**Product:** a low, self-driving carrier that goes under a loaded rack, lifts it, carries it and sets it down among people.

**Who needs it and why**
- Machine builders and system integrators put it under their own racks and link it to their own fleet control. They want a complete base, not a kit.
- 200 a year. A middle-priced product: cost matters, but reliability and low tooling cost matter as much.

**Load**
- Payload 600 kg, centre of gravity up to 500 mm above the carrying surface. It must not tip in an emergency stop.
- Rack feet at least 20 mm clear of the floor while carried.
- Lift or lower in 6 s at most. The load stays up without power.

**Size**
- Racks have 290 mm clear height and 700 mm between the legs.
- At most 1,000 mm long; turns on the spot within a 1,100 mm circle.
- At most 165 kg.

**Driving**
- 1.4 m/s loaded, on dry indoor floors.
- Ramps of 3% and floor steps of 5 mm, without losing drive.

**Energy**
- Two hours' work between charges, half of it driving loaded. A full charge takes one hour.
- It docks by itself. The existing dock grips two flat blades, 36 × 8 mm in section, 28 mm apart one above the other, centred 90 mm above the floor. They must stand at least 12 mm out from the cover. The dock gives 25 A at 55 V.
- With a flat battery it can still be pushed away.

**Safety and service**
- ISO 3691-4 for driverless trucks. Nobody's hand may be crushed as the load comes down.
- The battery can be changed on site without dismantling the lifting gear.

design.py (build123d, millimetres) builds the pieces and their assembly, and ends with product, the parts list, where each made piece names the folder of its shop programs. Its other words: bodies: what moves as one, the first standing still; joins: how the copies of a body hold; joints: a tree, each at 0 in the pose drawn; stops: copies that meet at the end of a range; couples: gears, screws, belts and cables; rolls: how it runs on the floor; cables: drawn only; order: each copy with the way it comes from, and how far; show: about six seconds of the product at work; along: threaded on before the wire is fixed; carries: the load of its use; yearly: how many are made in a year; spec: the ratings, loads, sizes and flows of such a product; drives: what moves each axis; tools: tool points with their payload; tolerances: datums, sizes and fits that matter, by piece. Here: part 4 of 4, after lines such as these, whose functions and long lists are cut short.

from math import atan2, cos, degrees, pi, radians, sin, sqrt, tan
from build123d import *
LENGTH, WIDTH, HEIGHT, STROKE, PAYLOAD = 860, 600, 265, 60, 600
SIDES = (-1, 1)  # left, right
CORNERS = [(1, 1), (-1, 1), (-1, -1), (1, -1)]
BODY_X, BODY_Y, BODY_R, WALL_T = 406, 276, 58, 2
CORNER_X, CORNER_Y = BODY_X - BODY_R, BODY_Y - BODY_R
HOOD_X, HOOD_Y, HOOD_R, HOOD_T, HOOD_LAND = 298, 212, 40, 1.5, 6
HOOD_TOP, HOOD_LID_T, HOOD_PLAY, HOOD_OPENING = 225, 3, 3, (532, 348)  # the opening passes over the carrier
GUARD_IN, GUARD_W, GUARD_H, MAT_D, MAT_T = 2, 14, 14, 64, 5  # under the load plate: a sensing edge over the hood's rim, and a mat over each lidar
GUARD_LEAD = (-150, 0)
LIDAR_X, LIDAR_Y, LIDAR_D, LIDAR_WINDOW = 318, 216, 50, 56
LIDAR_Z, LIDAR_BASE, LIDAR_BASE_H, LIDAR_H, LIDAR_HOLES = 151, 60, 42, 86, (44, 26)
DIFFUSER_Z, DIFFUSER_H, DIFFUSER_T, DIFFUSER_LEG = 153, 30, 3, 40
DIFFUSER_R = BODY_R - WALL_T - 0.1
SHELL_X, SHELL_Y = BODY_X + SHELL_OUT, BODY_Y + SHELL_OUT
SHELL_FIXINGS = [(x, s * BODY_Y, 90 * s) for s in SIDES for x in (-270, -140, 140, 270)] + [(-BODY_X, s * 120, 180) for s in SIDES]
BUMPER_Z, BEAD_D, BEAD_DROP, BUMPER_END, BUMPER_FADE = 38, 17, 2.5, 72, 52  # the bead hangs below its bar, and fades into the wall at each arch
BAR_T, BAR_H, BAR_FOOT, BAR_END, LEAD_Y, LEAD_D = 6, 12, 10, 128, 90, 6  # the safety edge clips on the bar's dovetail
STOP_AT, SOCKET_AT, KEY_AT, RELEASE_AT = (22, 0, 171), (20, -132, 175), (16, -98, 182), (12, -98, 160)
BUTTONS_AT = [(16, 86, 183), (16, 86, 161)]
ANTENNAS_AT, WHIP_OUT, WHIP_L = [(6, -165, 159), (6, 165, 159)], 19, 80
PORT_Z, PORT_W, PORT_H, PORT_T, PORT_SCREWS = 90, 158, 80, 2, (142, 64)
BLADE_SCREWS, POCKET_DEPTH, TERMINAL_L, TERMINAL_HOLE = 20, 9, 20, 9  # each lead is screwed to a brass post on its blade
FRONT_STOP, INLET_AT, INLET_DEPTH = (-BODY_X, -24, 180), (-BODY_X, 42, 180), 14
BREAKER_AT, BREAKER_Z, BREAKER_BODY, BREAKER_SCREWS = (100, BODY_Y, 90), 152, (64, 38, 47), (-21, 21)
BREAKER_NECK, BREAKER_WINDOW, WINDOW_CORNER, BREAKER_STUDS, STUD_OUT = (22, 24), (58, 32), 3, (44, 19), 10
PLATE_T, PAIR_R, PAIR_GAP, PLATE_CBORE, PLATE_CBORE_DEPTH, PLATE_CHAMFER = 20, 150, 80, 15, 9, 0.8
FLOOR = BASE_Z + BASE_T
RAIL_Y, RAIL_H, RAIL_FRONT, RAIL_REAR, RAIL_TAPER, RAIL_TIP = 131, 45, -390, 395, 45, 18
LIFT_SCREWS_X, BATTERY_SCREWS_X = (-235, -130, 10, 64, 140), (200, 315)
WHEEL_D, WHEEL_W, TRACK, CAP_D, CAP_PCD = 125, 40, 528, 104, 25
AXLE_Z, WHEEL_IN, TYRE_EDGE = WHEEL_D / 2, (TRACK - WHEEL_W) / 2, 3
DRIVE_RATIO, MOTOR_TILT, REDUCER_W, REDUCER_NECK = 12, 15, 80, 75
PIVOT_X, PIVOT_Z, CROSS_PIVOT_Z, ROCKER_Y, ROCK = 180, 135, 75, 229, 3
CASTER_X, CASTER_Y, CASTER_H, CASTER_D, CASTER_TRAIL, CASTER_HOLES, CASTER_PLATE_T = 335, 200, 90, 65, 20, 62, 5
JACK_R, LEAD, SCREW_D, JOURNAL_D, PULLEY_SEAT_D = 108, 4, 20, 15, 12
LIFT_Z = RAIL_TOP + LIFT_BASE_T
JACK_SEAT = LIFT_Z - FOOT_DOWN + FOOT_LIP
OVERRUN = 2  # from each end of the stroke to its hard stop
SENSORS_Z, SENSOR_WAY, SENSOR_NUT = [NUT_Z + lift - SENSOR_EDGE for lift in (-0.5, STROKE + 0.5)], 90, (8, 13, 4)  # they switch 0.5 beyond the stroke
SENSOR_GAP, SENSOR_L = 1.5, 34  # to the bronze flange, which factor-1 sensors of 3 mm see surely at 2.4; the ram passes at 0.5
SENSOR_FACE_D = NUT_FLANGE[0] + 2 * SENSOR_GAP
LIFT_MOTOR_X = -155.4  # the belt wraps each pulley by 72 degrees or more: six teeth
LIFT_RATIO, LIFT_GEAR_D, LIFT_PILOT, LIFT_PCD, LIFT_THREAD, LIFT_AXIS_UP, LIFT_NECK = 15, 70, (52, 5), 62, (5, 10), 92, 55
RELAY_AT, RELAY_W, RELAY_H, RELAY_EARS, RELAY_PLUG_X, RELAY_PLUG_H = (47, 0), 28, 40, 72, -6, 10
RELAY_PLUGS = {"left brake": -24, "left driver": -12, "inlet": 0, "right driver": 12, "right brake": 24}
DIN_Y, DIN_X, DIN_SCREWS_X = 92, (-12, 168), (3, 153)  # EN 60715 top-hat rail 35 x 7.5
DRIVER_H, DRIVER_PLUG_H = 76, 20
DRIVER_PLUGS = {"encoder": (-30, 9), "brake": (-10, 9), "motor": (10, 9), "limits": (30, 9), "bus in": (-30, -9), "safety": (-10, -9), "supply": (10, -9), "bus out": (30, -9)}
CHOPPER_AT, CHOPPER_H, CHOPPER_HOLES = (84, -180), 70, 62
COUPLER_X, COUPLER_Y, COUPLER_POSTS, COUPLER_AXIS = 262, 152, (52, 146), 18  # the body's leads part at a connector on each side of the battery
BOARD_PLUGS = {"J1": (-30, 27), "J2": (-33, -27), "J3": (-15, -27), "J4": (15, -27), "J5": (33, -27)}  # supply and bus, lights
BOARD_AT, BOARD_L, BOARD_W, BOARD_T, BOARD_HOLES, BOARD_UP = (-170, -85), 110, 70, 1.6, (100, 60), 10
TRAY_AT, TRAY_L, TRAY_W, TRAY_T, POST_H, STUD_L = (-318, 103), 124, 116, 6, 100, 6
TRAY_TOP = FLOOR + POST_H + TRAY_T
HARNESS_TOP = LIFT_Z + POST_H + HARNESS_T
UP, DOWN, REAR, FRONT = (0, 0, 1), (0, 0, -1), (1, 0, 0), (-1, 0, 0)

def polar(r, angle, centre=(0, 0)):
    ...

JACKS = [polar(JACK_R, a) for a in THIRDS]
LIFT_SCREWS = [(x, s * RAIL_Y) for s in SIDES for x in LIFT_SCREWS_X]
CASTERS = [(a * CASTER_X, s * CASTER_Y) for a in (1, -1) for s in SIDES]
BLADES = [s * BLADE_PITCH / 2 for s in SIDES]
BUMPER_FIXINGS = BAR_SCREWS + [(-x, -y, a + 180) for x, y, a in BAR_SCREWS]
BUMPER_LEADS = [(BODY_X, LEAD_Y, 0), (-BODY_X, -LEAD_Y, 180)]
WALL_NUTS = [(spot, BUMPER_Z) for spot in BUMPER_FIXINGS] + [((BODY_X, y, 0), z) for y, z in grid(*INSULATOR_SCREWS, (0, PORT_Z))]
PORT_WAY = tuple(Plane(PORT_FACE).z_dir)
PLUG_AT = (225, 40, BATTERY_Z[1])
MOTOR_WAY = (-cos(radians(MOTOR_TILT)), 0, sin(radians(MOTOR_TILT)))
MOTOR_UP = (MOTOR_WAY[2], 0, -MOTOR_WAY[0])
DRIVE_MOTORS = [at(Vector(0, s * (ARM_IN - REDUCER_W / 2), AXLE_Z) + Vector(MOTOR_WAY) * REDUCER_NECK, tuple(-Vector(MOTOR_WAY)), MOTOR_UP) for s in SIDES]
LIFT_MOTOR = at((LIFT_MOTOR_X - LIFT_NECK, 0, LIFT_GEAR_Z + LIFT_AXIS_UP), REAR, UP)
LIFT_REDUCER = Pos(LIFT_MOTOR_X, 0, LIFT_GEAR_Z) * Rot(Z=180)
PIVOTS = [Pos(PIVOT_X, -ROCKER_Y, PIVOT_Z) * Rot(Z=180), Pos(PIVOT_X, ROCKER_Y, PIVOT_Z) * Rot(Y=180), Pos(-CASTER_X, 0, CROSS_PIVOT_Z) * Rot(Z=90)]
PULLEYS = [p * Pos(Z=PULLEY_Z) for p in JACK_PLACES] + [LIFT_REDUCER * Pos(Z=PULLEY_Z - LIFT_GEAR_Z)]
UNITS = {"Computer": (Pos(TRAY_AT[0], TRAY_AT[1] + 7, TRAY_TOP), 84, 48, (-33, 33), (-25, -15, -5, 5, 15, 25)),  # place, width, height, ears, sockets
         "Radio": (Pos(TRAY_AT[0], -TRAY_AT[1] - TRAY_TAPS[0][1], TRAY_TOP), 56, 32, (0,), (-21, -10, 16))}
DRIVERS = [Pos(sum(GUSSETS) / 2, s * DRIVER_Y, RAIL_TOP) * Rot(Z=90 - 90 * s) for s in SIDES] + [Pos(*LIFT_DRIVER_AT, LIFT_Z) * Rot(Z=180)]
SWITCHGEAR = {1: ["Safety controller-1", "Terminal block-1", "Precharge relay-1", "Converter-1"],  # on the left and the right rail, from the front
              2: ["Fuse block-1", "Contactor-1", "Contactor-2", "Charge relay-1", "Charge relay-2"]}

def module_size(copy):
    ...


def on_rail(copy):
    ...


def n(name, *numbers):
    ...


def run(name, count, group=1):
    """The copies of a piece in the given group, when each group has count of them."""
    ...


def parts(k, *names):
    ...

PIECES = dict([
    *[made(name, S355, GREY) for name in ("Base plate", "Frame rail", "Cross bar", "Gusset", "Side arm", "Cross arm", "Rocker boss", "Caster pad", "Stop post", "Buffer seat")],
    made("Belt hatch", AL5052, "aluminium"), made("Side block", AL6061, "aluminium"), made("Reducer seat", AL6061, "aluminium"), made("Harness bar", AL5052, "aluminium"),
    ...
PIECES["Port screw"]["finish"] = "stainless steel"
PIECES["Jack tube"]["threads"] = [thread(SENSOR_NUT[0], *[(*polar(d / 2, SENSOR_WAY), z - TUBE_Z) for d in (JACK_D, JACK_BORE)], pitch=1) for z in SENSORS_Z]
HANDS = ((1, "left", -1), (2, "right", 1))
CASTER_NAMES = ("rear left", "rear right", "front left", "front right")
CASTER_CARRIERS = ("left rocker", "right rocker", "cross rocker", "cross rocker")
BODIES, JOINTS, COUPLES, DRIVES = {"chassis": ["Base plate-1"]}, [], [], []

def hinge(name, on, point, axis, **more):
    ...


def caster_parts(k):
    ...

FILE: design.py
# The rockers follow bumps and dips of the floor, so that all six wheels carry load.
for k, hand, s in HANDS:
    BODIES[f"{hand} rocker"] = (parts(k, "Side arm", "Rocker boss", "Wheel reducer", "Drive motor", "Drive brake", "Drive encoder", "Spindle", "Spindle circlip") + caster_parts(k)
                                + run("Pivot bush", 2, k) + run("Drive motor screw", 4, k) + run("Spindle screw", 6, k) + run("Hub bearing inner", 2, k))
    BODIES[f"{hand} wheel"] = (parts(k, "Tyre", "Tyre band", "Wheel core", "Hub spacer", "Drive shaft", "Axle key", "Drive flange", "Shaft screw", "Hub cap", "Wheel reducer output")
                               + run("Hub bearing outer", 2, k) + run("Dowel", 3, k) + run("Flange screw", 6, k) + run("Cap screw", 3, k))
    BODIES[f"{hand} rotor"] = parts(k, "Drive rotor", "Wheel reducer input")
    hinge(f"{hand} rocker", "chassis", (PIVOT_X, s * ROCKER_Y, PIVOT_Z), (0, 1, 0), range=[-ROCK, ROCK], holds_by="load")
    hinge(f"{hand} wheel", f"{hand} rocker", (0, s * TRACK / 2, AXLE_Z), (0, 1, 0))
    hinge(f"{hand} rotor", f"{hand} rocker", DRIVE_MOTORS[k - 1].position, MOTOR_WAY)
    COUPLES.append({"follows": f"{hand} rotor", "drive": f"{hand} wheel", "ratio": s * DRIVE_RATIO, "between": parts(k, "Wheel reducer input", "Wheel reducer output"), "unit": True})
    # 2.39 N m x 12 x 0.92 = 26 N m; 3000 rpm / 12 = 1500 degrees a second = 1.6 m/s; the driver caps the peak of 66 at 50
    DRIVES.append({"joint": f"{hand} wheel", "by": parts(k, "Drive motor", "Drive rotor"), "rated": 26, "peak": 50, "speed": 1500, "brake": True})

BODIES["cross rocker"] = ["Cross arm-1", "Rocker boss-3"] + run("Pivot bush", 2, 3) + caster_parts(3) + caster_parts(4)
hinge("cross rocker", "chassis", (-CASTER_X, 0, CROSS_PIVOT_Z), REAR, range=[-ROCK, ROCK], holds_by="load")
for k, (name, carrier, (x, y)) in enumerate(zip(CASTER_NAMES, CASTER_CARRIERS, CASTERS), 1):
    BODIES[f"{name} swivel"], BODIES[f"{name} caster"] = n("Caster fork", k), n("Caster wheel", k)
    hinge(f"{name} swivel", carrier, (x, y, CASTER_H), UP)
    hinge(f"{name} caster", f"{name} swivel", (x + CASTER_TRAIL, y, CASTER_D / 2), (0, 1, 0))

for (k, hand, s), (m, y, z) in zip(HANDS, ANTENNAS_AT):
    BODIES[f"{hand} antenna"] = n("Antenna whip", k)
    hinge(f"{hand} antenna", "chassis", (BODY_X, y, z), REAR, holds_by=parts(k, "Antenna", "Antenna whip"))

BODIES["lift"] = (["Load plate-1", "Carrier-1", "Lift guard-1"] + run("Guard mat", 2) + run("Ram", 3) + run("Lead nut", 3) + run("Grease nipple", 3)
                  + run("Nut screw", 12) + run("Carrier screw", 12) + run("Plate screw", 6))
JOINTS.append({"name": "lift", "type": "slide", "on": "chassis", "moves": "lift", "at": [0, 0, HEIGHT], "axis": UP, "range": [-OVERRUN, STROKE + OVERRUN]})  # stop to stop; it works from 0 to STROKE
for k, (x, y) in enumerate(JACKS, 1):
    BODIES[f"screw {k}"] = (parts(k, "Lead screw", "Stop collar", "Locknut", "Locknut spacer", "Stop washer", "Stop screw", "Jack pulley", "Pulley key", "Set screw")
                            + run("Jack bearing inner", 2, k))
    hinge(f"screw {k}", "chassis", (x, y, JACK_SEAT), UP)
    COUPLES.append({"follows": f"screw {k}", "drive": "lift", "ratio": -360 / LEAD, "between": parts(k, "Lead screw", "Lead nut"), "unit": True})
BODIES["lift pulley"], BODIES["lift rotor"] = ["Motor pulley-1", "Lift reducer output-1", "Motor key-1", "Set screw-4"], ["Lift rotor-1", "Lift reducer input-1"]
hinge("lift pulley", "chassis", LIFT_REDUCER.position, UP)
hinge("lift rotor", "chassis", LIFT_MOTOR.position, REAR)
# The one belt turns all three screws; it is listed at the second
COUPLES += [{"follows": "lift pulley", "drive": "screw 2", "between": ["Motor pulley-1", "Jack pulley-2"], "belt": "Belt-1"},
            {"follows": "lift rotor", "drive": "lift pulley", "ratio": LIFT_RATIO, "between": ["Lift reducer input-1", "Lift reducer output-1"], "unit": True}]
# 3000 rpm / 15 x 4 mm = 13 mm/s. At a screw efficiency of 0.38 the rated 1.27 N m gives 10 kN and 730 N of belt pull; the 6.2 kN of load and plate take 60% of that.
# The driver limits the peak to 12 kN, or 880 N of pull. The belt bears 1130 N on one pulley with six teeth in mesh, so a stall on one nut jumps no tooth.
DRIVES.append({"joint": "lift", "by": ["Lift motor-1", "Lift rotor-1"], "rated": 8000, "peak": 12000, "speed": 13, "brake": True})


def joins(kind, host, guests):
    return [[guest, host, kind] for guest in guests]


JOINS = [
    # MIG on frame and rockers, TIG on the sheet work, the top frame from below; the weld nuts are projection welded
    *joins("weld", "Base plate-1", run("Frame rail", 2) + run("Cross bar", 2) + run("Gusset", 4) + run("Stop post", 2)), ["Port rib-1", "Charging plate-1", "weld"],
    *[join for k in (1, 2) for join in joins("weld", f"Frame rail-{k}", run("Cross bar", 2) + run("Gusset", 2, k) + n("Buffer seat", k))
      + joins("press", f"Stop post-{k}", n("Stop ring", k, k + 2))],
    *[join for k in (1, 2) for join in joins("weld", f"Side arm-{k}", parts(k, "Rocker boss", "Caster pad"))],
    *joins("weld", "Cross arm-1", ["Rocker boss-3", "Caster pad-3", "Caster pad-4"]),
    *joins("weld", "Body wall-1", ["Top frame-1", "Lidar strap-1", "Lidar strap-2"]), *joins("weld", "Hood wall-1", ["Deck-1", "Hood lid-1"]),
    *joins("weld", "Body wall-1", run("Weld nut", 16)), *joins("press", "Body wall-1", run("Grommet", 2)), ["Lid grommet-1", "Front lid-1", "press"],
    *joins("press", "Base plate-1", run("Block dowel", 6)), *joins("glue", "Load plate-1", ["Lift guard-1"] + run("Guard mat", 2)),
    # methacrylate adhesive; the shell's nuts are bonded in a jig of the body's size, and their glue line takes up the draft
    *joins("glue", "Shell-1", run("Shell nut", len(SHELL_FIXINGS)) + run("Port nut", 4)), *joins("glue", "Body wall-1", run("Diffuser", 4)),
    *[[f"Light strip-{k}", f"Diffuser-{k}", "glue"] for k in (1, 2, 3, 4)], *[[f"Safety edge-{k}", f"Bumper bar-{k}", "snap"] for k in (1, 2)],
    *[join for k in (1, 2, 3) for join in joins("press", f"Rocker boss-{k}", run("Pivot bush", 2, k))
      + joins("press", f"Jack tube-{k}", n("Guide bush", k)) + joins("snap", f"Jack tube-{k}", n("Wiper", k)) + joins("snap", f"Jack foot-{k}", n("Jack circlip", k))],
    # the dowels are m6 in reamed holes and the hub bearings a light press; both are drawn at their nominal size
    *[join for k in (1, 2) for join in joins("press", f"Wheel core-{k}", n("Tyre band", k))
      + joins("press", f"Wheel core-{k}", run("Hub bearing outer", 2, k)) + joins("press", f"Drive shaft-{k}", run("Dowel", 3, k))
      + joins("snap", f"Spindle-{k}", n("Spindle circlip", k))
      + joins("snap", f"DIN rail-{k}", SWITCHGEAR[k])],
    *[join for k in (1, 2) for join in joins("tie", f"Harness bar-{k}", run("Cable tie", 2, k))],
    ["Battery plug-1", "Battery-1", "press"], *[[*parts(k, "Harness plug", "Harness socket"), "press"] for k in (1, 2)],  # their springs latch them
]


def put(copies, way=None, travel=40, **more):
    copies = [copies] if isinstance(copies, str) else copies
    return {"put": copies, **({"from": list(way), "travel": travel} if way is not None else {}), **more}


def group(name, *steps):
    return {"group": name, "steps": list(steps)}


def back(way):
    return [-v for v in way]


def rocker_steps(k, way, casters):
    """Boss, pads, bushes and casters go onto an arm; way is the pin's axis."""
    return [put(f"Rocker boss-{k}", way), put(n("Caster pad", *casters), DOWN, 70), put(f"Pivot bush-{2 * k}", way), put(f"Pivot bush-{2 * k - 1}", back(way)),
            *[step for c in casters for step in (put(parts(c, "Caster plate", "Caster fork", "Caster wheel"), DOWN, 60), put(run("Caster screw", 4, c), DOWN, 100))]]


def pivot_steps(k, way, name):
    keeper_way = Plane(PIVOTS[k - 1]).x_dir
    return [put(f"@{name}", UP, 140), put(f"Pivot pin-{k}", way, 100), put(f"Keeper plate-{k}", keeper_way, 6), put(run("Keeper screw", 2, k), way, 20)]


def drive_steps(k, hand, s):
    out, inward = (0, s, 0), (0, -s, 0)
    return [
        group(f"{hand} wheel", put(f"Wheel core-{k}"), put(parts(k, "Tyre band", "Tyre"), out, 50),
              *[put(parts(b, "Hub bearing inner", "Hub bearing outer"), out) for b in (2 * k - 1, 2 * k)]),
        # shaft and flange are screwed together, and the dowels' holes reamed through both
        group(f"{hand} shaft", put(f"Drive shaft-{k}"), put(f"Axle key-{k}", UP), put(f"Drive flange-{k}", out), put(f"Shaft screw-{k}", out), put(run("Dowel", 3, k), out)),
        group(f"{hand} rocker", put(f"Side arm-{k}"), *rocker_steps(k, out, [k]),
              put(parts(k, "Wheel reducer", "Wheel reducer output", "Wheel reducer input"), inward), put(f"Spindle-{k}", out), put(run("Spindle screw", 6, k), out, 80),
              put(parts(k, "Drive motor", "Drive rotor", "Drive brake", "Drive encoder"), MOTOR_WAY, 60), put(run("Drive motor screw", 4, k), MOTOR_WAY, 180),
              put(f"@{hand} wheel", out, 60), put(f"Spindle circlip-{k}", out), put(f"Hub spacer-{k}", out), put(f"@{hand} shaft", out, 140), put(run("Flange screw", 6, k), out),
              put(f"Hub cap-{k}", out), put(run("Cap screw", 3, k), out)),
        *pivot_steps(k, out, f"{hand} rocker"), put(f"Stop ring-{k + 2}", UP), put(f"Stop washer-{k + 3}", UP), put(f"Stop screw-{k + 3}", UP)]


def jack_groups(k):
    return [group(f"foot {k}", put(f"Jack foot-{k}"), *[put(parts(b, "Jack bearing inner", "Jack bearing outer"), UP) for b in (2 * k - 1, 2 * k)], put(f"Jack circlip-{k}", UP)),
            group(f"ram {k}", put(parts(k, "Lead screw", "Lead nut")), put(f"Stop washer-{k}", UP), put(f"Stop screw-{k}", UP), put(f"Ram-{k}", UP, 130),
                  put(run("Nut screw", 4, k), DOWN, 100), put(f"Stop collar-{k}", DOWN, 80)),
            group(f"tube {k}", put(f"Jack tube-{k}"), put(f"Guide bush-{k}", UP, 60), put(f"Wiper-{k}", UP))]


def pulley_steps(k, name, its_key):
    place = Plane(PULLEYS[k - 1])
    return [put(its_key, place.x_dir, 10), put(name, DOWN), put(f"Set screw-{k}", place.y_dir, 15)]


def wall_screw_steps(name, spots, s):
    """One step for each face of the body; s is 1 from outside and -1 from inside."""
    ways = sorted({spot[2] % 360 for spot in spots})
    return [put([f"{name}-{k}" for k, spot in enumerate(spots, 1) if spot[2] % 360 == way], (*(round(v) for v in polar(s, way)), 0), 20) for way in ways]


ORDER = [
    put("Base plate-1"), put(run("Frame rail", 2), UP, 60), put(run("Cross bar", 2) + run("Gusset", 4) + run("Stop post", 2) + run("Buffer seat", 2), UP, 60),
    put(run("Block dowel", 6), UP, 60), put(["Pivot block-1"] + run("Side block", 2), UP, 60), put(run("Block screw", 4) + run("Side block screw", 8), UP, 140),
    put(run("Rocker buffer", 2) + run("Stop ring", 2), UP, 60),
    *[step for hand in HANDS for step in drive_steps(*hand)],
    group("cross rocker", put("Cross arm-1"), *rocker_steps(3, FRONT, [3, 4])), *pivot_steps(3, FRONT, "cross rocker"),
    *[step for k in (1, 2, 3) for step in jack_groups(k)],
    group("lift", put("Lift base-1"),
          *[step for k in (1, 2, 3) for step in (put(f"@foot {k}", UP), put(f"@ram {k}", UP, 210), put(f"Locknut spacer-{k}", DOWN, 50), put(f"Locknut-{k}", DOWN, 50),
                                                    put(f"@tube {k}", UP, 160), put(run("Jack screw", 4, k), DOWN, 80))],
          put(["Lift reducer-1", "Lift reducer output-1", "Lift reducer input-1"], UP, 70), put("Reducer seat-1", DOWN, 60), put(run("Gear screw", 4), DOWN, 50),
          put(run("Reducer washer", 4), DOWN, 60), put(run("Reducer screw", 4), DOWN, 70),
          put("Tension block-1", DOWN, 60), put(run("Tensioner screw", 2), DOWN, 70), put("Tension screw-1", REAR),
          *[step for k in (1, 2, 3) for step in pulley_steps(k, f"Jack pulley-{k}", f"Pulley key-{k}")], *pulley_steps(4, "Motor pulley-1", "Motor key-1"),
          put("Belt-1", in_place="threaded"), put("Camera shroud-1", DOWN, 70), put(run("Shroud screw", 2), DOWN, 70),
          put(parts(1, "Lift motor", "Lift rotor", "Lift brake", "Lift encoder"), FRONT), put(run("Lift motor screw", 4), FRONT, 160),
          *[put(run(name, 2), (*polar(1, SENSOR_WAY), 0), 30) for name in ("Limit sensor", "Sensor nut")]),
    put("@lift", UP, 160), put(run("Lift screw", len(LIFT_SCREWS)), UP, 170),
    put("Belt hatch-1", DOWN, 15), put(run("Hatch screw", 8), DOWN, 15),
    put(["Code camera-1", "Release relay-1", "Brake chopper-1"] + run("DIN rail", 2) + run("Servo driver", 3) + run("Board standoff", 6) + run("Tray standoff", 16), UP, 210),
    put(run("Camera screw", 2) + run("Rail screw", 4) + run("Driver screw", 8) + run("Chopper screw", 2), UP, 200), put(SWITCHGEAR[1] + SWITCHGEAR[2], UP, 150),
    put(["Interface board-1"] + run("Tray", 2) + run("Harness bar", 2) + run("Harness socket", 2), UP, 150), put(run("Board screw", 6) + run("Tray screw", 8) + run("Harness screw", 8), UP, 150),
    put(["Computer-1", "Radio-1", "Battery-1"], UP, 210), put(run("Unit screw", 6) + run("Battery screw", 4), UP, 180), put("Battery plug-1", FRONT, 20),
    group("shell", put("Shell-1"), *wall_screw_steps("Shell nut", SHELL_FIXINGS, -1), put(run("Port nut", 4), back(PORT_WAY))),
    group("port", put("Insulator-1"), put(run("Charging blade", 2), REAR), put(run("Blade screw", 4) + run("Terminal post", 2), FRONT), put(run("Terminal screw", 2), FRONT)),
    group("port plate", put("Charging plate-1"), put("Port rib-1", PORT_WAY)),
    *[group(f"lidar {k}", put(f"Lidar-{k}"), put(f"Lidar seat-{k}", DOWN), put(run("Lidar screw", 4, k), DOWN)) for k in (1, 2)],
    group("body", put("Body wall-1"), *wall_screw_steps("Weld nut", [spot for spot, z in WALL_NUTS], -1),
          put(run("Lidar strap", 2), UP, 60), put("Top frame-1", UP), *wall_screw_steps("Grommet", BUMPER_LEADS, -1),
          *[put(f"{name}-{k}", (-a, -b, 0), 40) for name in ("Diffuser", "Light strip") for k, (a, b) in enumerate(CORNERS, 1)],
          put(run("Levelling pad", 6), UP, 70), put("@lidar 1", (-1, -1, 0), 100), put("@lidar 2", (1, 1, 0), 100), put(run("Levelling screw", 6), UP, 100),
          put("@shell", DOWN, 170), *wall_screw_steps("Shell screw", SHELL_FIXINGS, -1),
          put("Breaker-1", (0, -1, 0)), put(run("Breaker screw", 2), (0, 1, 0)), put(parts(2, "Stop button", "Stop mushroom"), FRONT, 60), put("Stop nut-2", REAR),
          put("Release inlet-1", FRONT), put("Release nut-2", REAR),
          put("@port", FRONT, 60), put(run("Insulator screw", 4), FRONT), put("@port plate", PORT_WAY), put(run("Port screw", 4), PORT_WAY),
          put(["Stop button-1", "Stop mushroom-1"], REAR, 60), put(["Charger socket-1", "Key switch-1", "Release button-1"] + run("Push button", 2), REAR, 50),
          *[put(parts(k, "Antenna", "Antenna whip"), REAR) for k in (1, 2)],
          put(["Stop nut-1", "Socket nut-1", "Release nut-1"] + run("Button nut", 3) + run("Antenna nut", 2), FRONT, 40)),
    put("@body", UP, 220), put(run("Wall screw", 10), UP, 220), put(run("Harness plug", 2), REAR, 16),
    put(run("Cable tie", 4), in_place="tied"),
    put("Bumper bar-1", REAR, 360), put("Bumper bar-2", FRONT, 360), *wall_screw_steps("Bar screw", BUMPER_FIXINGS, 1),
    put("Safety edge-1", REAR, 370), put("Safety edge-2", FRONT, 370),
    # lids, deck and battery come off again with the carrier in place
    put("Carrier-1", UP), put(run("Carrier screw", 12) + run("Grease nipple", 3), UP),
    group("deck", put("Deck-1"), put("Hood wall-1", UP), put("Hood lid-1", UP)), put("@deck", UP, 60), put(run("Deck screw", 14), UP, 50),
    put("Front lid-1", FRONT, 290), put("Lid grommet-1", UP), put("Rear lid-1", REAR, 230), put(run("Lid screw", 10), UP),
    group("plate", put("Load plate-1"), put(["Lift guard-1"] + run("Guard mat", 2), DOWN)), put("@plate", UP), put(run("Plate screw", 6), UP),
]


# Cables

def wire(d, colour, *route):
    """A cable through the corners of its route, each bent to over three diameters; a corner on a moving body is (body, point)."""
    bodies, points = zip(*[(p[0], Vector(p[1])) if isinstance(p[0], str) else ("chassis", Vector(p)) for p in route])
    ways = [(b - a).normalized() for a, b in zip(points, points[1:])]
    through = [(bodies[0], points[0], ways[0])]
    for body, point, before, after in zip(bodies[1:], points[1:], ways, ways[1:]):
        reach = 3.3 * d * tan(radians(before.get_angle(after)) / 2)
        through += [(body, point - before * reach, before), (body, point + after * reach, after)]
    through.append((bodies[-1], points[-1], ways[-1]))
    return {"d": d, "finish": f"{colour} rubber", "through": [[body, [round(v, 2) for v in point], [round(v, 4) for v in way]] for body, point, way in through]}


def terminal(copy, pole, outer):
    (x, y, z), (width, height, poles) = on_rail(copy).position, module_size(copy)
    return x + (pole + 0.5) * width / poles - width / 2, y * (1 + (31 if outer else -31) / DIN_Y), z + height - 18


def coil(copy):
    x, y, z = on_rail(copy).position
    return x, y, z + module_size(copy)[1]


def driver(k, plug):
    """A plug of the left wheel's (0), the right wheel's (1) or the lift's driver (2)."""
    return tuple((DRIVERS[k] * Pos(*DRIVER_PLUGS[plug], DRIVER_H + DRIVER_PLUG_H)).position)


def release(plug):
    """A plug of the release relay."""
    return RELAY_AT[0] + RELAY_PLUG_X, RELAY_PLUGS[plug], LIFT_Z + RELAY_H + RELAY_PLUG_H


def stud(side, pole):
    """The breaker's studs: side is 1 towards the battery and -1 towards the load."""
    return BREAKER_AT[0] + side * BREAKER_STUDS[0] / 2, BODY_Y - WALL_T - BREAKER_BODY[2] - STUD_OUT, BREAKER_Z + (0.5 - pole) * BREAKER_STUDS[1]


def to_plug(s, y, x, up=0):
    """The end of a body's lead, from behind the battery into a harness plug."""
    return [(along, s * y, COUPLER_Z + up) for along in (x, COUPLER_X + 44)]


def from_socket(s, y, z, up=0):
    """The start of a lead from a harness socket, up to its run between battery and driver."""
    return [(COUPLER_X - 18, s * y, COUPLER_Z + up), (COUPLER_X - 33, s * y, COUPLER_Z + up), (200, s * 142, z)]


def on_board(name):
    return BOARD_AT[0] + BOARD_PLUGS[name][0], BOARD_AT[1] + BOARD_PLUGS[name][1], LIFT_Z + BOARD_UP + BOARD_T


def rise(point, z):
    return [point, (*point[:2], z)]


def span(d, colour, start, end, z, *over):
    """Up from one terminal, along the level z over the given places, and down to another."""
    return wire(d, colour, *rise(start, z), *[(*p, z) for p in over], *rise(end, z)[::-1])


def inward(hole, depth, x, off=(0, 0)):
    return [(along, hole[1] + off[0], hole[2] + off[1]) for along in (BODY_X - depth, x)]


def lane(y, d, front=-122, rear=12, tier=0):
    """A cable's straight run over a harness bar, from the front."""
    return [(x, y, HARNESS_TOP + tier + d / 2) for x in (front, rear)]


def from_unit(unit, socket, z):
    x, y, height = UNITS[unit][0].position.X + TRAY_L / 2 - 8, UNITS[unit][0].position.Y + UNITS[unit][4][socket], TRAY_TOP + UNITS[unit][2] - 9
    return [(x, y, height), (x + 18, y, height), (x + 18, y, z)]


def to_motor(k, plug, y, z):
    """The end of a lead to a plug on a wheel's motor, with a bow that follows the rocker."""
    (_, hand, s), foot = HANDS[k], (DRIVE_MOTORS[k] * Pos(*MOTOR_PLUGS[plug])).position
    top = foot + Vector(MOTOR_UP) * ((z - 18 - foot.Z) / MOTOR_UP[2])
    return [(20, s * y, z), (f"{hand} rocker", top), (f"{hand} rocker", foot)]


def motor_lead(k, d, colour, plug, y, z):
    """From a wheel's driver to its motor."""
    start = driver(k, plug)
    return wire(d, colour, *rise(start, z), (start[0] - 50, SIDES[k] * y, z), *to_motor(k, plug, y, z))


SAFETY, BLOCK, FUSES, CONVERTER, PRECHARGE = "Safety controller-1", "Terminal block-1", "Fuse block-1", "Converter-1", "Precharge relay-1"
MOTOR_PLUGS = {"motor": (49, 0, -32.5), "brake": (48, 0, -122), "encoder": (39, 0, -145)}
PORT_BACK, PLUG_BACK, COUPLER_Z = SHELL_X - POCKET_DEPTH - TERMINAL_L - 4, PLUG_AT[0] - 30, FLOOR + POST_H + COUPLER_AXIS
LIFT_FACE, UNDER_PLATE = LIFT_MOTOR_X - LIFT_NECK, HEIGHT - PLATE_T - 1.5
LIGHT_LEAD = (CORNER_X + DIFFUSER_R - DIFFUSER_T - 2.6, CORNER_Y - 22, DIFFUSER_Z + 15)
LIDAR_LEAD = (*polar(LIDAR_BASE / 2 + 8, 225, (LIDAR_X, LIDAR_Y)), LIDAR_Z + 22)

# Rails. 48 V, 63 A: battery, plug, breaker, two contactors in series, the block's inner row, three servo drivers (10 mm2 singles, 2 x 4 mm2 to each driver).
# Both wheels take 36 A at rated power and 69 A for a second at their capped peak; the lift takes 10 A at a standstill of the wheels, the converter 5 A.
# The breaker is worked from outside and cuts every branch. The precharge relay fills the drivers before the contactors close.
# The chopper hangs on the drivers' side of the contactors, and takes the 1 kJ of a full stop when the battery is full or parted from them.
# 24 V, 10 A: converter on the 10 A fuse, switched on by the key; the block's outer row, safety controller, computer and interface board.
# The safety controller feeds the lidars, the computer the camera and the radio, each on its own port. 5 V, 50 mA: regulator on the board.
# Charging, 54.75 V, 25 A: the blades through the first charge relay, the panel socket through the second, and each through a 32 A fuse of its own.
# The safety controller closes the first relay in the dock only. The charger itself closes the second, through a pilot contact of the socket,
# so a pack that has cut off is charged there with the key off, and the blades stay dead. Two more pilots tell the safety controller, which holds the wheels off.
# Each motor has a power, a brake and an encoder cable to its own driver; the drivers and the battery hang on the computer's CAN bus.
# The wheels' brake cables pass the release relay. 24 V from outside at the front inlet pulls it in, parts both brakes from their drivers and feeds them,
# so a dead robot can be pushed; with no supply at all, a wheel turns freely once its hub cap and the six screws of its drive flange are out.
# Both stop buttons, the buttons, both safety edges, the lift guard with its mats and both lidars go to the safety controller, which passes the scans on,
# and feeds the coils of the contactors, the precharge relay and the first charge relay, each from an output of its own.
# Its cable to each driver carries safe torque off, the 24 V that keeps the logic and its count alive, the release button's 24 V for the wheels' brakes,
# and the encoder's signals back, by which it watches the speed and switches the lidars' fields.
# The lidars see an arm on the deck. A hand on the hood or on a lidar trips the lift guard or a mat first; the lift stops within 1 mm, and then only rises.
# The two limit sensors go to the lift's driver. The interface board (RS-485) hangs on the computer, and the four lights on the board.
# The control end's leads part at the two harness connectors, and the body's other leads at their own plugs; none lies over the battery.
# Away from the harness bars the cables are laced into looms; they are drawn singly, and without lugs and the small plugs
CABLES = [
    # 48 V
    wire(6, "red", (PLUG_BACK, 48, 188), (168, 48, 188), (134, 100, 196), (128, 160, 196), (122, 200, stud(1, 0)[2]), stud(1, 0)),
    wire(6, "black", (PLUG_BACK, 32, 188), (160, 32, 188), (108, 100, 198), (108, 150, 198), (122, 200, stud(1, 1)[2]), stud(1, 1)),
    wire(6, "red", stud(-1, 0), (78, 200, stud(-1, 0)[2]), (45, 160, 182), *rise(terminal("Contactor-1", 0, True), 182)[::-1]),
    wire(6, "black", stud(-1, 1), (78, 200, stud(-1, 1)[2]), (66, 160, 180), *rise(terminal("Contactor-1", 1, True), 180)[::-1]),
    *[cable for pole, colour in enumerate(("red", "black")) for cable in (
        wire(6, colour, stud(-1, pole), (60, *stud(-1, pole)[1:]), (14 + 12 * pole, 165, 171), *rise(terminal(FUSES, pole + 1, True), 171)[::-1]),
        span(6, colour, terminal("Contactor-1", pole, False), terminal("Contactor-2", pole, True), 181),
        span(6, colour, terminal("Contactor-2", pole, False), terminal(BLOCK, pole, False), 176, (50 + 8 * pole, 25), (50 + 8 * pole, -22)))],
    span(7, "orange", terminal(BLOCK, 4, False), driver(0, "supply"), 209),
    span(7, "orange", terminal(BLOCK, 3, False), driver(1, "supply"), 222, (145, -50), (162, -15), (162, 110)),
    span(7, "orange", terminal(BLOCK, 2, False), driver(2, "supply"), 216, (20, -10), (-120, 30)),

    span(7, "orange", terminal(BLOCK, 6, False), (*CHOPPER_AT, FLOOR + CHOPPER_H + 14), 178, (110, -124)),
    span(5, "orange", terminal(FUSES, 0, False), terminal(CONVERTER, 1, False), 184, (60, -42), (112, -48)),
    span(3, "orange", terminal(CONVERTER, 0, False), terminal(PRECHARGE, 0, True), 193),
    span(3, "orange", terminal(PRECHARGE, 0, False), terminal(BLOCK, 5, False), 177),
    # charging
    span(7, "red", terminal(FUSES, 2, False), terminal("Charge relay-1", 0, False), 181),
    span(7, "red", terminal(FUSES, 1, False), terminal("Charge relay-2", 0, False), 214),
    wire(7, "red", *from_socket(1, 145, 180), (160, 142, 180), *rise(terminal("Charge relay-1", 0, True), 180)[::-1]),
    wire(7, "red", *from_socket(1, 153, 193), *rise(terminal("Charge relay-2", 0, True), 193)[::-1]),
    *[wire(5, colour, (PORT_BACK, 0, PORT_Z - BLADES[pole]), (364 - 7 * pole, 0, PORT_Z - BLADES[pole]), (364 - 7 * pole, 100, COUPLER_Z - 3),
         *to_plug(1, 149 - 6 * pole, 358 - 7 * pole, -3)) for pole, colour in enumerate(("red", "black"))],
    wire(7, "red", *inward(SOCKET_AT, 22, 356), (356, -60, 160), *to_plug(1, 156, 356, 4)),
    # the socket's pilots: to the second relay's coil, and to the safety controller
    wire(3, "blue", *inward(SOCKET_AT, 22, 366, (0, 6.5)), (356, -60, 172), (356, 110, 172), *to_plug(1, 143, 335, 5)),
    wire(3, "blue", *from_socket(1, 163, 210, 5), (170, 136, 210), *rise(coil("Charge relay-2"), 210)[::-1]),
    wire(3, "yellow", *inward(SOCKET_AT, 22, 366, (-6.5, 0)), *to_plug(-1, 149, 335, 5)),
    wire(3, "yellow", *from_socket(-1, 163, 195, 5), (100, -147, 195), *rise(terminal(SAFETY, 2, True), 195)[::-1]),
    # 24 V
    span(5, "grey", terminal(CONVERTER, 2, True), terminal(BLOCK, 6, True), 195),
    span(4, "grey", terminal(BLOCK, 3, True), terminal(SAFETY, 7, True), 193),
    wire(4, "grey", *rise(terminal(BLOCK, 4, True), 204), (10, -28, 204), (-130, 10, 204), *from_unit("Computer", 0, 204)[::-1]),
    wire(4, "grey", *rise(terminal(BLOCK, 5, True), 201), (50, -156, 201), *lane(-160.5, 4)[::-1], *rise(on_board("J1"), 194)[::-1]),
    # motors and their sensors
    *[motor_lead(k, *lead) for k in (0, 1) for lead in ((8, "orange", "motor", 182, 200), (5, "green", "encoder", 198, 212))],
    *[cable for (k, hand, s), x, z in zip(HANDS, (62, 20), (200, 205)) for cable in (
        span(4, "black", driver(k - 1, "brake"), release(f"{hand} driver"), 187, (114, s * 90), (88, s * 46)),
        wire(4, "black", *rise(release(f"{hand} brake"), z), (x, s * 130, z), *to_motor(k - 1, "brake", 191, 207)))],
    wire(4, "grey", (INLET_DEPTH - BODY_X, INLET_AT[1], STOP_AT[2]), (-230, INLET_AT[1], STOP_AT[2]), (-120, 42, 171), (0, 20, 171), *rise(release("inlet"), 171)[::-1]),
    wire(7, "orange", (LIFT_FACE - 32.5, 11, 190.5), (LIFT_FACE - 32.5, 28, 190.5), (-215, 62, 216), *rise(driver(2, "motor"), 216)[::-1]),
    wire(4, "black", (LIFT_FACE - 106, 7, 190), (LIFT_FACE - 106, 36, 190), (-262, 46, 190), (-215, 52, 207), *rise(driver(2, "brake"), 207)[::-1]),
    wire(5, "green", (LIFT_FACE - 128, 7, 184), (LIFT_FACE - 128, 46, 184), (-262, 54, 184), (-205, 42, 208), *rise(driver(2, "encoder"), 208)[::-1]),
    *[wire(3, "black", (*polar(SENSOR_FACE_D / 2 + SENSOR_L, SENSOR_WAY, JACKS[2]), z), (*polar(88, SENSOR_WAY, JACKS[2]), z), (-108, 40, 183), (-150, 55, 198), *rise(driver(2, "limits"), 198)[::-1])
      for z in SENSORS_Z],
    # buses
    wire(4, "violet", *from_unit("Computer", 4, 204), *rise(driver(2, "bus out"), 204)[::-1]),
    wire(4, "violet", *rise(driver(2, "bus in"), 205), *lane(141, 4, front=-118), (60, 146, 212), *rise(driver(1, "bus in"), 212)[::-1]),
    span(4, "violet", driver(1, "bus out"), driver(0, "bus out"), 199, (167, 128), (167, -100)),
    span(4, "violet", driver(0, "bus in"), (PLUG_AT[0], -PLUG_AT[1], PLUG_AT[2] + 6), 216),
    wire(5, "blue", *from_unit("Computer", 1, 210), (-215, 30, 210), (-120, 0, 210), *rise((0, 0, LIFT_Z + 56), 210)[::-1]),
    wire(4, "blue", *from_unit("Computer", 2, 216), (-225, 25, 216), *from_unit("Radio", 2, 216)[::-1]),
    wire(4, "blue", *from_unit("Computer", 3, 218), (-205, 20, 218), (-110, -15, 218), (-15, -28, 218), *rise(terminal(SAFETY, 0, False), 218)[::-1]),
    wire(4, "violet", *from_unit("Computer", 5, 222), (-228, 110, 222), (-218, 20, 222), *rise(on_board("J1"), 222)[::-1]),
    # stop circuit
    span(6, "yellow", terminal(SAFETY, 4, True), driver(0, "safety"), 222, (70, -140)),
    span(6, "yellow", terminal(SAFETY, 6, False), driver(1, "safety"), 206, (42, 30), (100, 110)),
    span(6, "yellow", terminal(SAFETY, 2, False), driver(2, "safety"), 223, (-20, 0), (-105, 45)),
    wire(5, "yellow", LIDAR_LEAD, (278, 176, 173), (250, 150, 215), (158, 132, 215), (155, -45, 215), (105, -90, 215), *rise(terminal(SAFETY, 6, True), 215)[::-1]),
    wire(5, "yellow", (-LIDAR_LEAD[0], -LIDAR_LEAD[1], LIDAR_LEAD[2]), (-265, -163, 173), (-240, -140, 203), *lane(-140, 5, rear=-10), *rise(terminal(SAFETY, 3, True), 193)[::-1]),
    wire(7, "yellow", *from_socket(-1, 146, 215), (110, -142, 215), *rise(terminal(SAFETY, 5, True), 215)[::-1]),
    wire(3, "grey", *from_socket(-1, 154, 180), *rise(terminal(CONVERTER, 1, True), 180)[::-1]),
    *[wire(3, colour, *inward(hole, depth, x), (x, -118, COUPLER_Z + up), *to_plug(-1, y, x, up))
      for colour, hole, depth, x, y, up in (("yellow", STOP_AT, 34, 361, 152, -5), ("grey", BUTTONS_AT[0], 26, 365, 156, 5), ("grey", BUTTONS_AT[1], 26, 368, 160, -5))],
    *[wire(3, "grey", *inward(hole, depth, x), *to_plug(-1, y, x, up)) for hole, depth, x, y, up in ((KEY_AT, 30, 349, 142, 5), (RELEASE_AT, 20, 372, 163, 0))],
    wire(3, "yellow", (BODY_X + BAR_T, LEAD_Y, BUMPER_Z), (388, LEAD_Y, BUMPER_Z), (388, LEAD_Y, 70), (349, 40, 135), (349, -110, 135), *to_plug(-1, 146, 349, -5)),
    wire(3, "yellow", (-BODY_X - BAR_T, -LEAD_Y, BUMPER_Z), (-390, -LEAD_Y, BUMPER_Z), (-390, -LEAD_Y, 186), (-262, -125, 186), *lane(-144.5, 3, rear=-14),
         *rise(terminal(SAFETY, 1, True), 205)[::-1]),
    wire(4, "yellow", (34 - BODY_X, FRONT_STOP[1], STOP_AT[2]), (-356, FRONT_STOP[1], STOP_AT[2]), (-345, -62, 186), (-262, -112, 192), (-160, -150, 196),
         *lane(-144.5, 4, rear=-24, tier=3), *rise(terminal(SAFETY, 0, True), 207)[::-1]),
    *[span(3, "blue", terminal(SAFETY, pole, False), coil(copy), z, *over)
      for pole, copy, z, over in ((3, "Contactor-1", 188, []), (4, "Contactor-2", 192, [(34, 20)]), (5, "Charge relay-1", 188, [(44, 22)]), (7, PRECHARGE, 188, []))],
    wire(3, "yellow", *rise(terminal(SAFETY, 1, False), 204), (-60, -20, 204), (*GUARD_LEAD, 204), (*GUARD_LEAD, UNDER_PLATE - 3), (-255, -50, UNDER_PLATE - 6),
         ("lift", (-255, 70, UNDER_PLATE - 3)), ("lift", (-160, 70, UNDER_PLATE)), ("lift", (-160, HOOD_Y - GUARD_IN - GUARD_W, UNDER_PLATE))),
    *[wire(3, "yellow", *[("lift", (*(s * v for v in polar(r, 36, (HOOD_X - HOOD_R, HOOD_Y - HOOD_R))), UNDER_PLATE)) for r in (HOOD_R - GUARD_IN, HOOD_R + 3)]) for s in SIDES],
    # lights and antennas
    wire(3, "white", LIGHT_LEAD, (380, *LIGHT_LEAD[1:]), *to_plug(1, 162, 350, -3)),
    wire(3, "white", (LIGHT_LEAD[0], -LIGHT_LEAD[1], LIGHT_LEAD[2]), (380, -LIGHT_LEAD[1], LIGHT_LEAD[2]), *to_plug(-1, 163, 345, 5)),
    wire(3, "white", *from_socket(1, 161, 204), (166, 130, 204), (166, -110, 204), (115, -150, 204), *lane(-151.5, 3, rear=40)[::-1], *rise(on_board("J5"), 186)[::-1]),
    wire(3, "white", *from_socket(-1, 161, 186), (120, -146, 186), *lane(-155, 3, rear=40)[::-1], *rise(on_board("J4"), 186)[::-1]),
    wire(3, "white", (-LIGHT_LEAD[0], *LIGHT_LEAD[1:]), (-380, *LIGHT_LEAD[1:]), (-300, 170, 190), (-270, 160, 190), (-258, 100, 200), (-250, 0, 200), (-215, -70, 200),
         *rise(on_board("J3"), 200)[::-1]),
    wire(3, "white", (-LIGHT_LEAD[0], -LIGHT_LEAD[1], LIGHT_LEAD[2]), (-380, -LIGHT_LEAD[1], LIGHT_LEAD[2]), (-345, -130, 178), *rise(on_board("J2"), 178)[::-1]),
    wire(3, "black", *inward(ANTENNAS_AT[0], 9, 384), (310, -150, 184), (225, -146, 211), (120, -146, 211), *lane(-148, 3, rear=40)[::-1], *from_unit("Radio", 0, 222)[::-1]),
    wire(3, "black", *inward(ANTENNAS_AT[1], 9, 384), (310, 146, 184), (225, 146, 210), (100, 146, 210), *lane(146, 3, front=-105, rear=30)[::-1], (-105, 20, 225),
         *from_unit("Radio", 1, 225)[::-1]),
    wire(3, "green", (-200, 195, HOOD_TOP), (-200, 195, 204), (-170, 128, 170), *rise((LIFT_SCREWS_X[1], RAIL_Y, LIFT_Z + 6), 150)[::-1]),  # antistatic lead of the deck
]

product = {
    "name": "Collaborative mobile lifting platform, 600 kg",
    "yearly": 200,
    "pieces": PIECES,
    "bodies": BODIES,
    "joins": JOINS,
    "joints": JOINTS,
    "stops": [*[{"joint": f"{hand} rocker", "at": angle, "between": [f"Caster pad-{k}", f"Stop ring-{cushion}"]}
                for k, hand, s in HANDS for angle, cushion in ((ROCK, k), (-ROCK, k + 2))],
              *[{"joint": "cross rocker", "at": -s * ROCK, "between": [f"Caster pad-{k + 2}", f"Frame rail-{k}"]} for k, hand, s in HANDS],
              {"joint": "lift", "at": -OVERRUN, "between": ["Lead nut-1", "Stop collar-1"]}, {"joint": "lift", "at": STROKE + OVERRUN, "between": ["Lead nut-1", "Stop washer-1"]}],
    "couples": COUPLES,
    "drives": DRIVES,
    "rolls": {"along": FRONT, "wheels": [[f"{hand} wheel", f"Tyre-{k}"] for k, hand, s in HANDS] + [[f"{name} caster", f"Caster wheel-{k}"] for k, name in enumerate(CASTER_NAMES, 1)]},
    "tools": [{"on": "Load plate-1", "at": [0, 0, HEIGHT], "payload_kg": PAYLOAD}],
    "carries": [{"on": ["Load plate-1"], "newtons": round(PAYLOAD * 9.81)}],
    "tolerances": {"together": [["Drive shaft", "Drive flange"]]},
    "cables": CABLES,
    "order": ORDER,
    "show": [{"light": True, "seconds": 0.2}, {"move": {"roll": 400}, "seconds": 1.3}, {"move": {"lift": STROKE}, "seconds": 4.6}, {"move": {"roll": 0}, "seconds": 1.3}],
    "spec": {"size": [None, WIDTH, HEIGHT], "grams": 130000, "volts": 48, "watts": 2100},
}
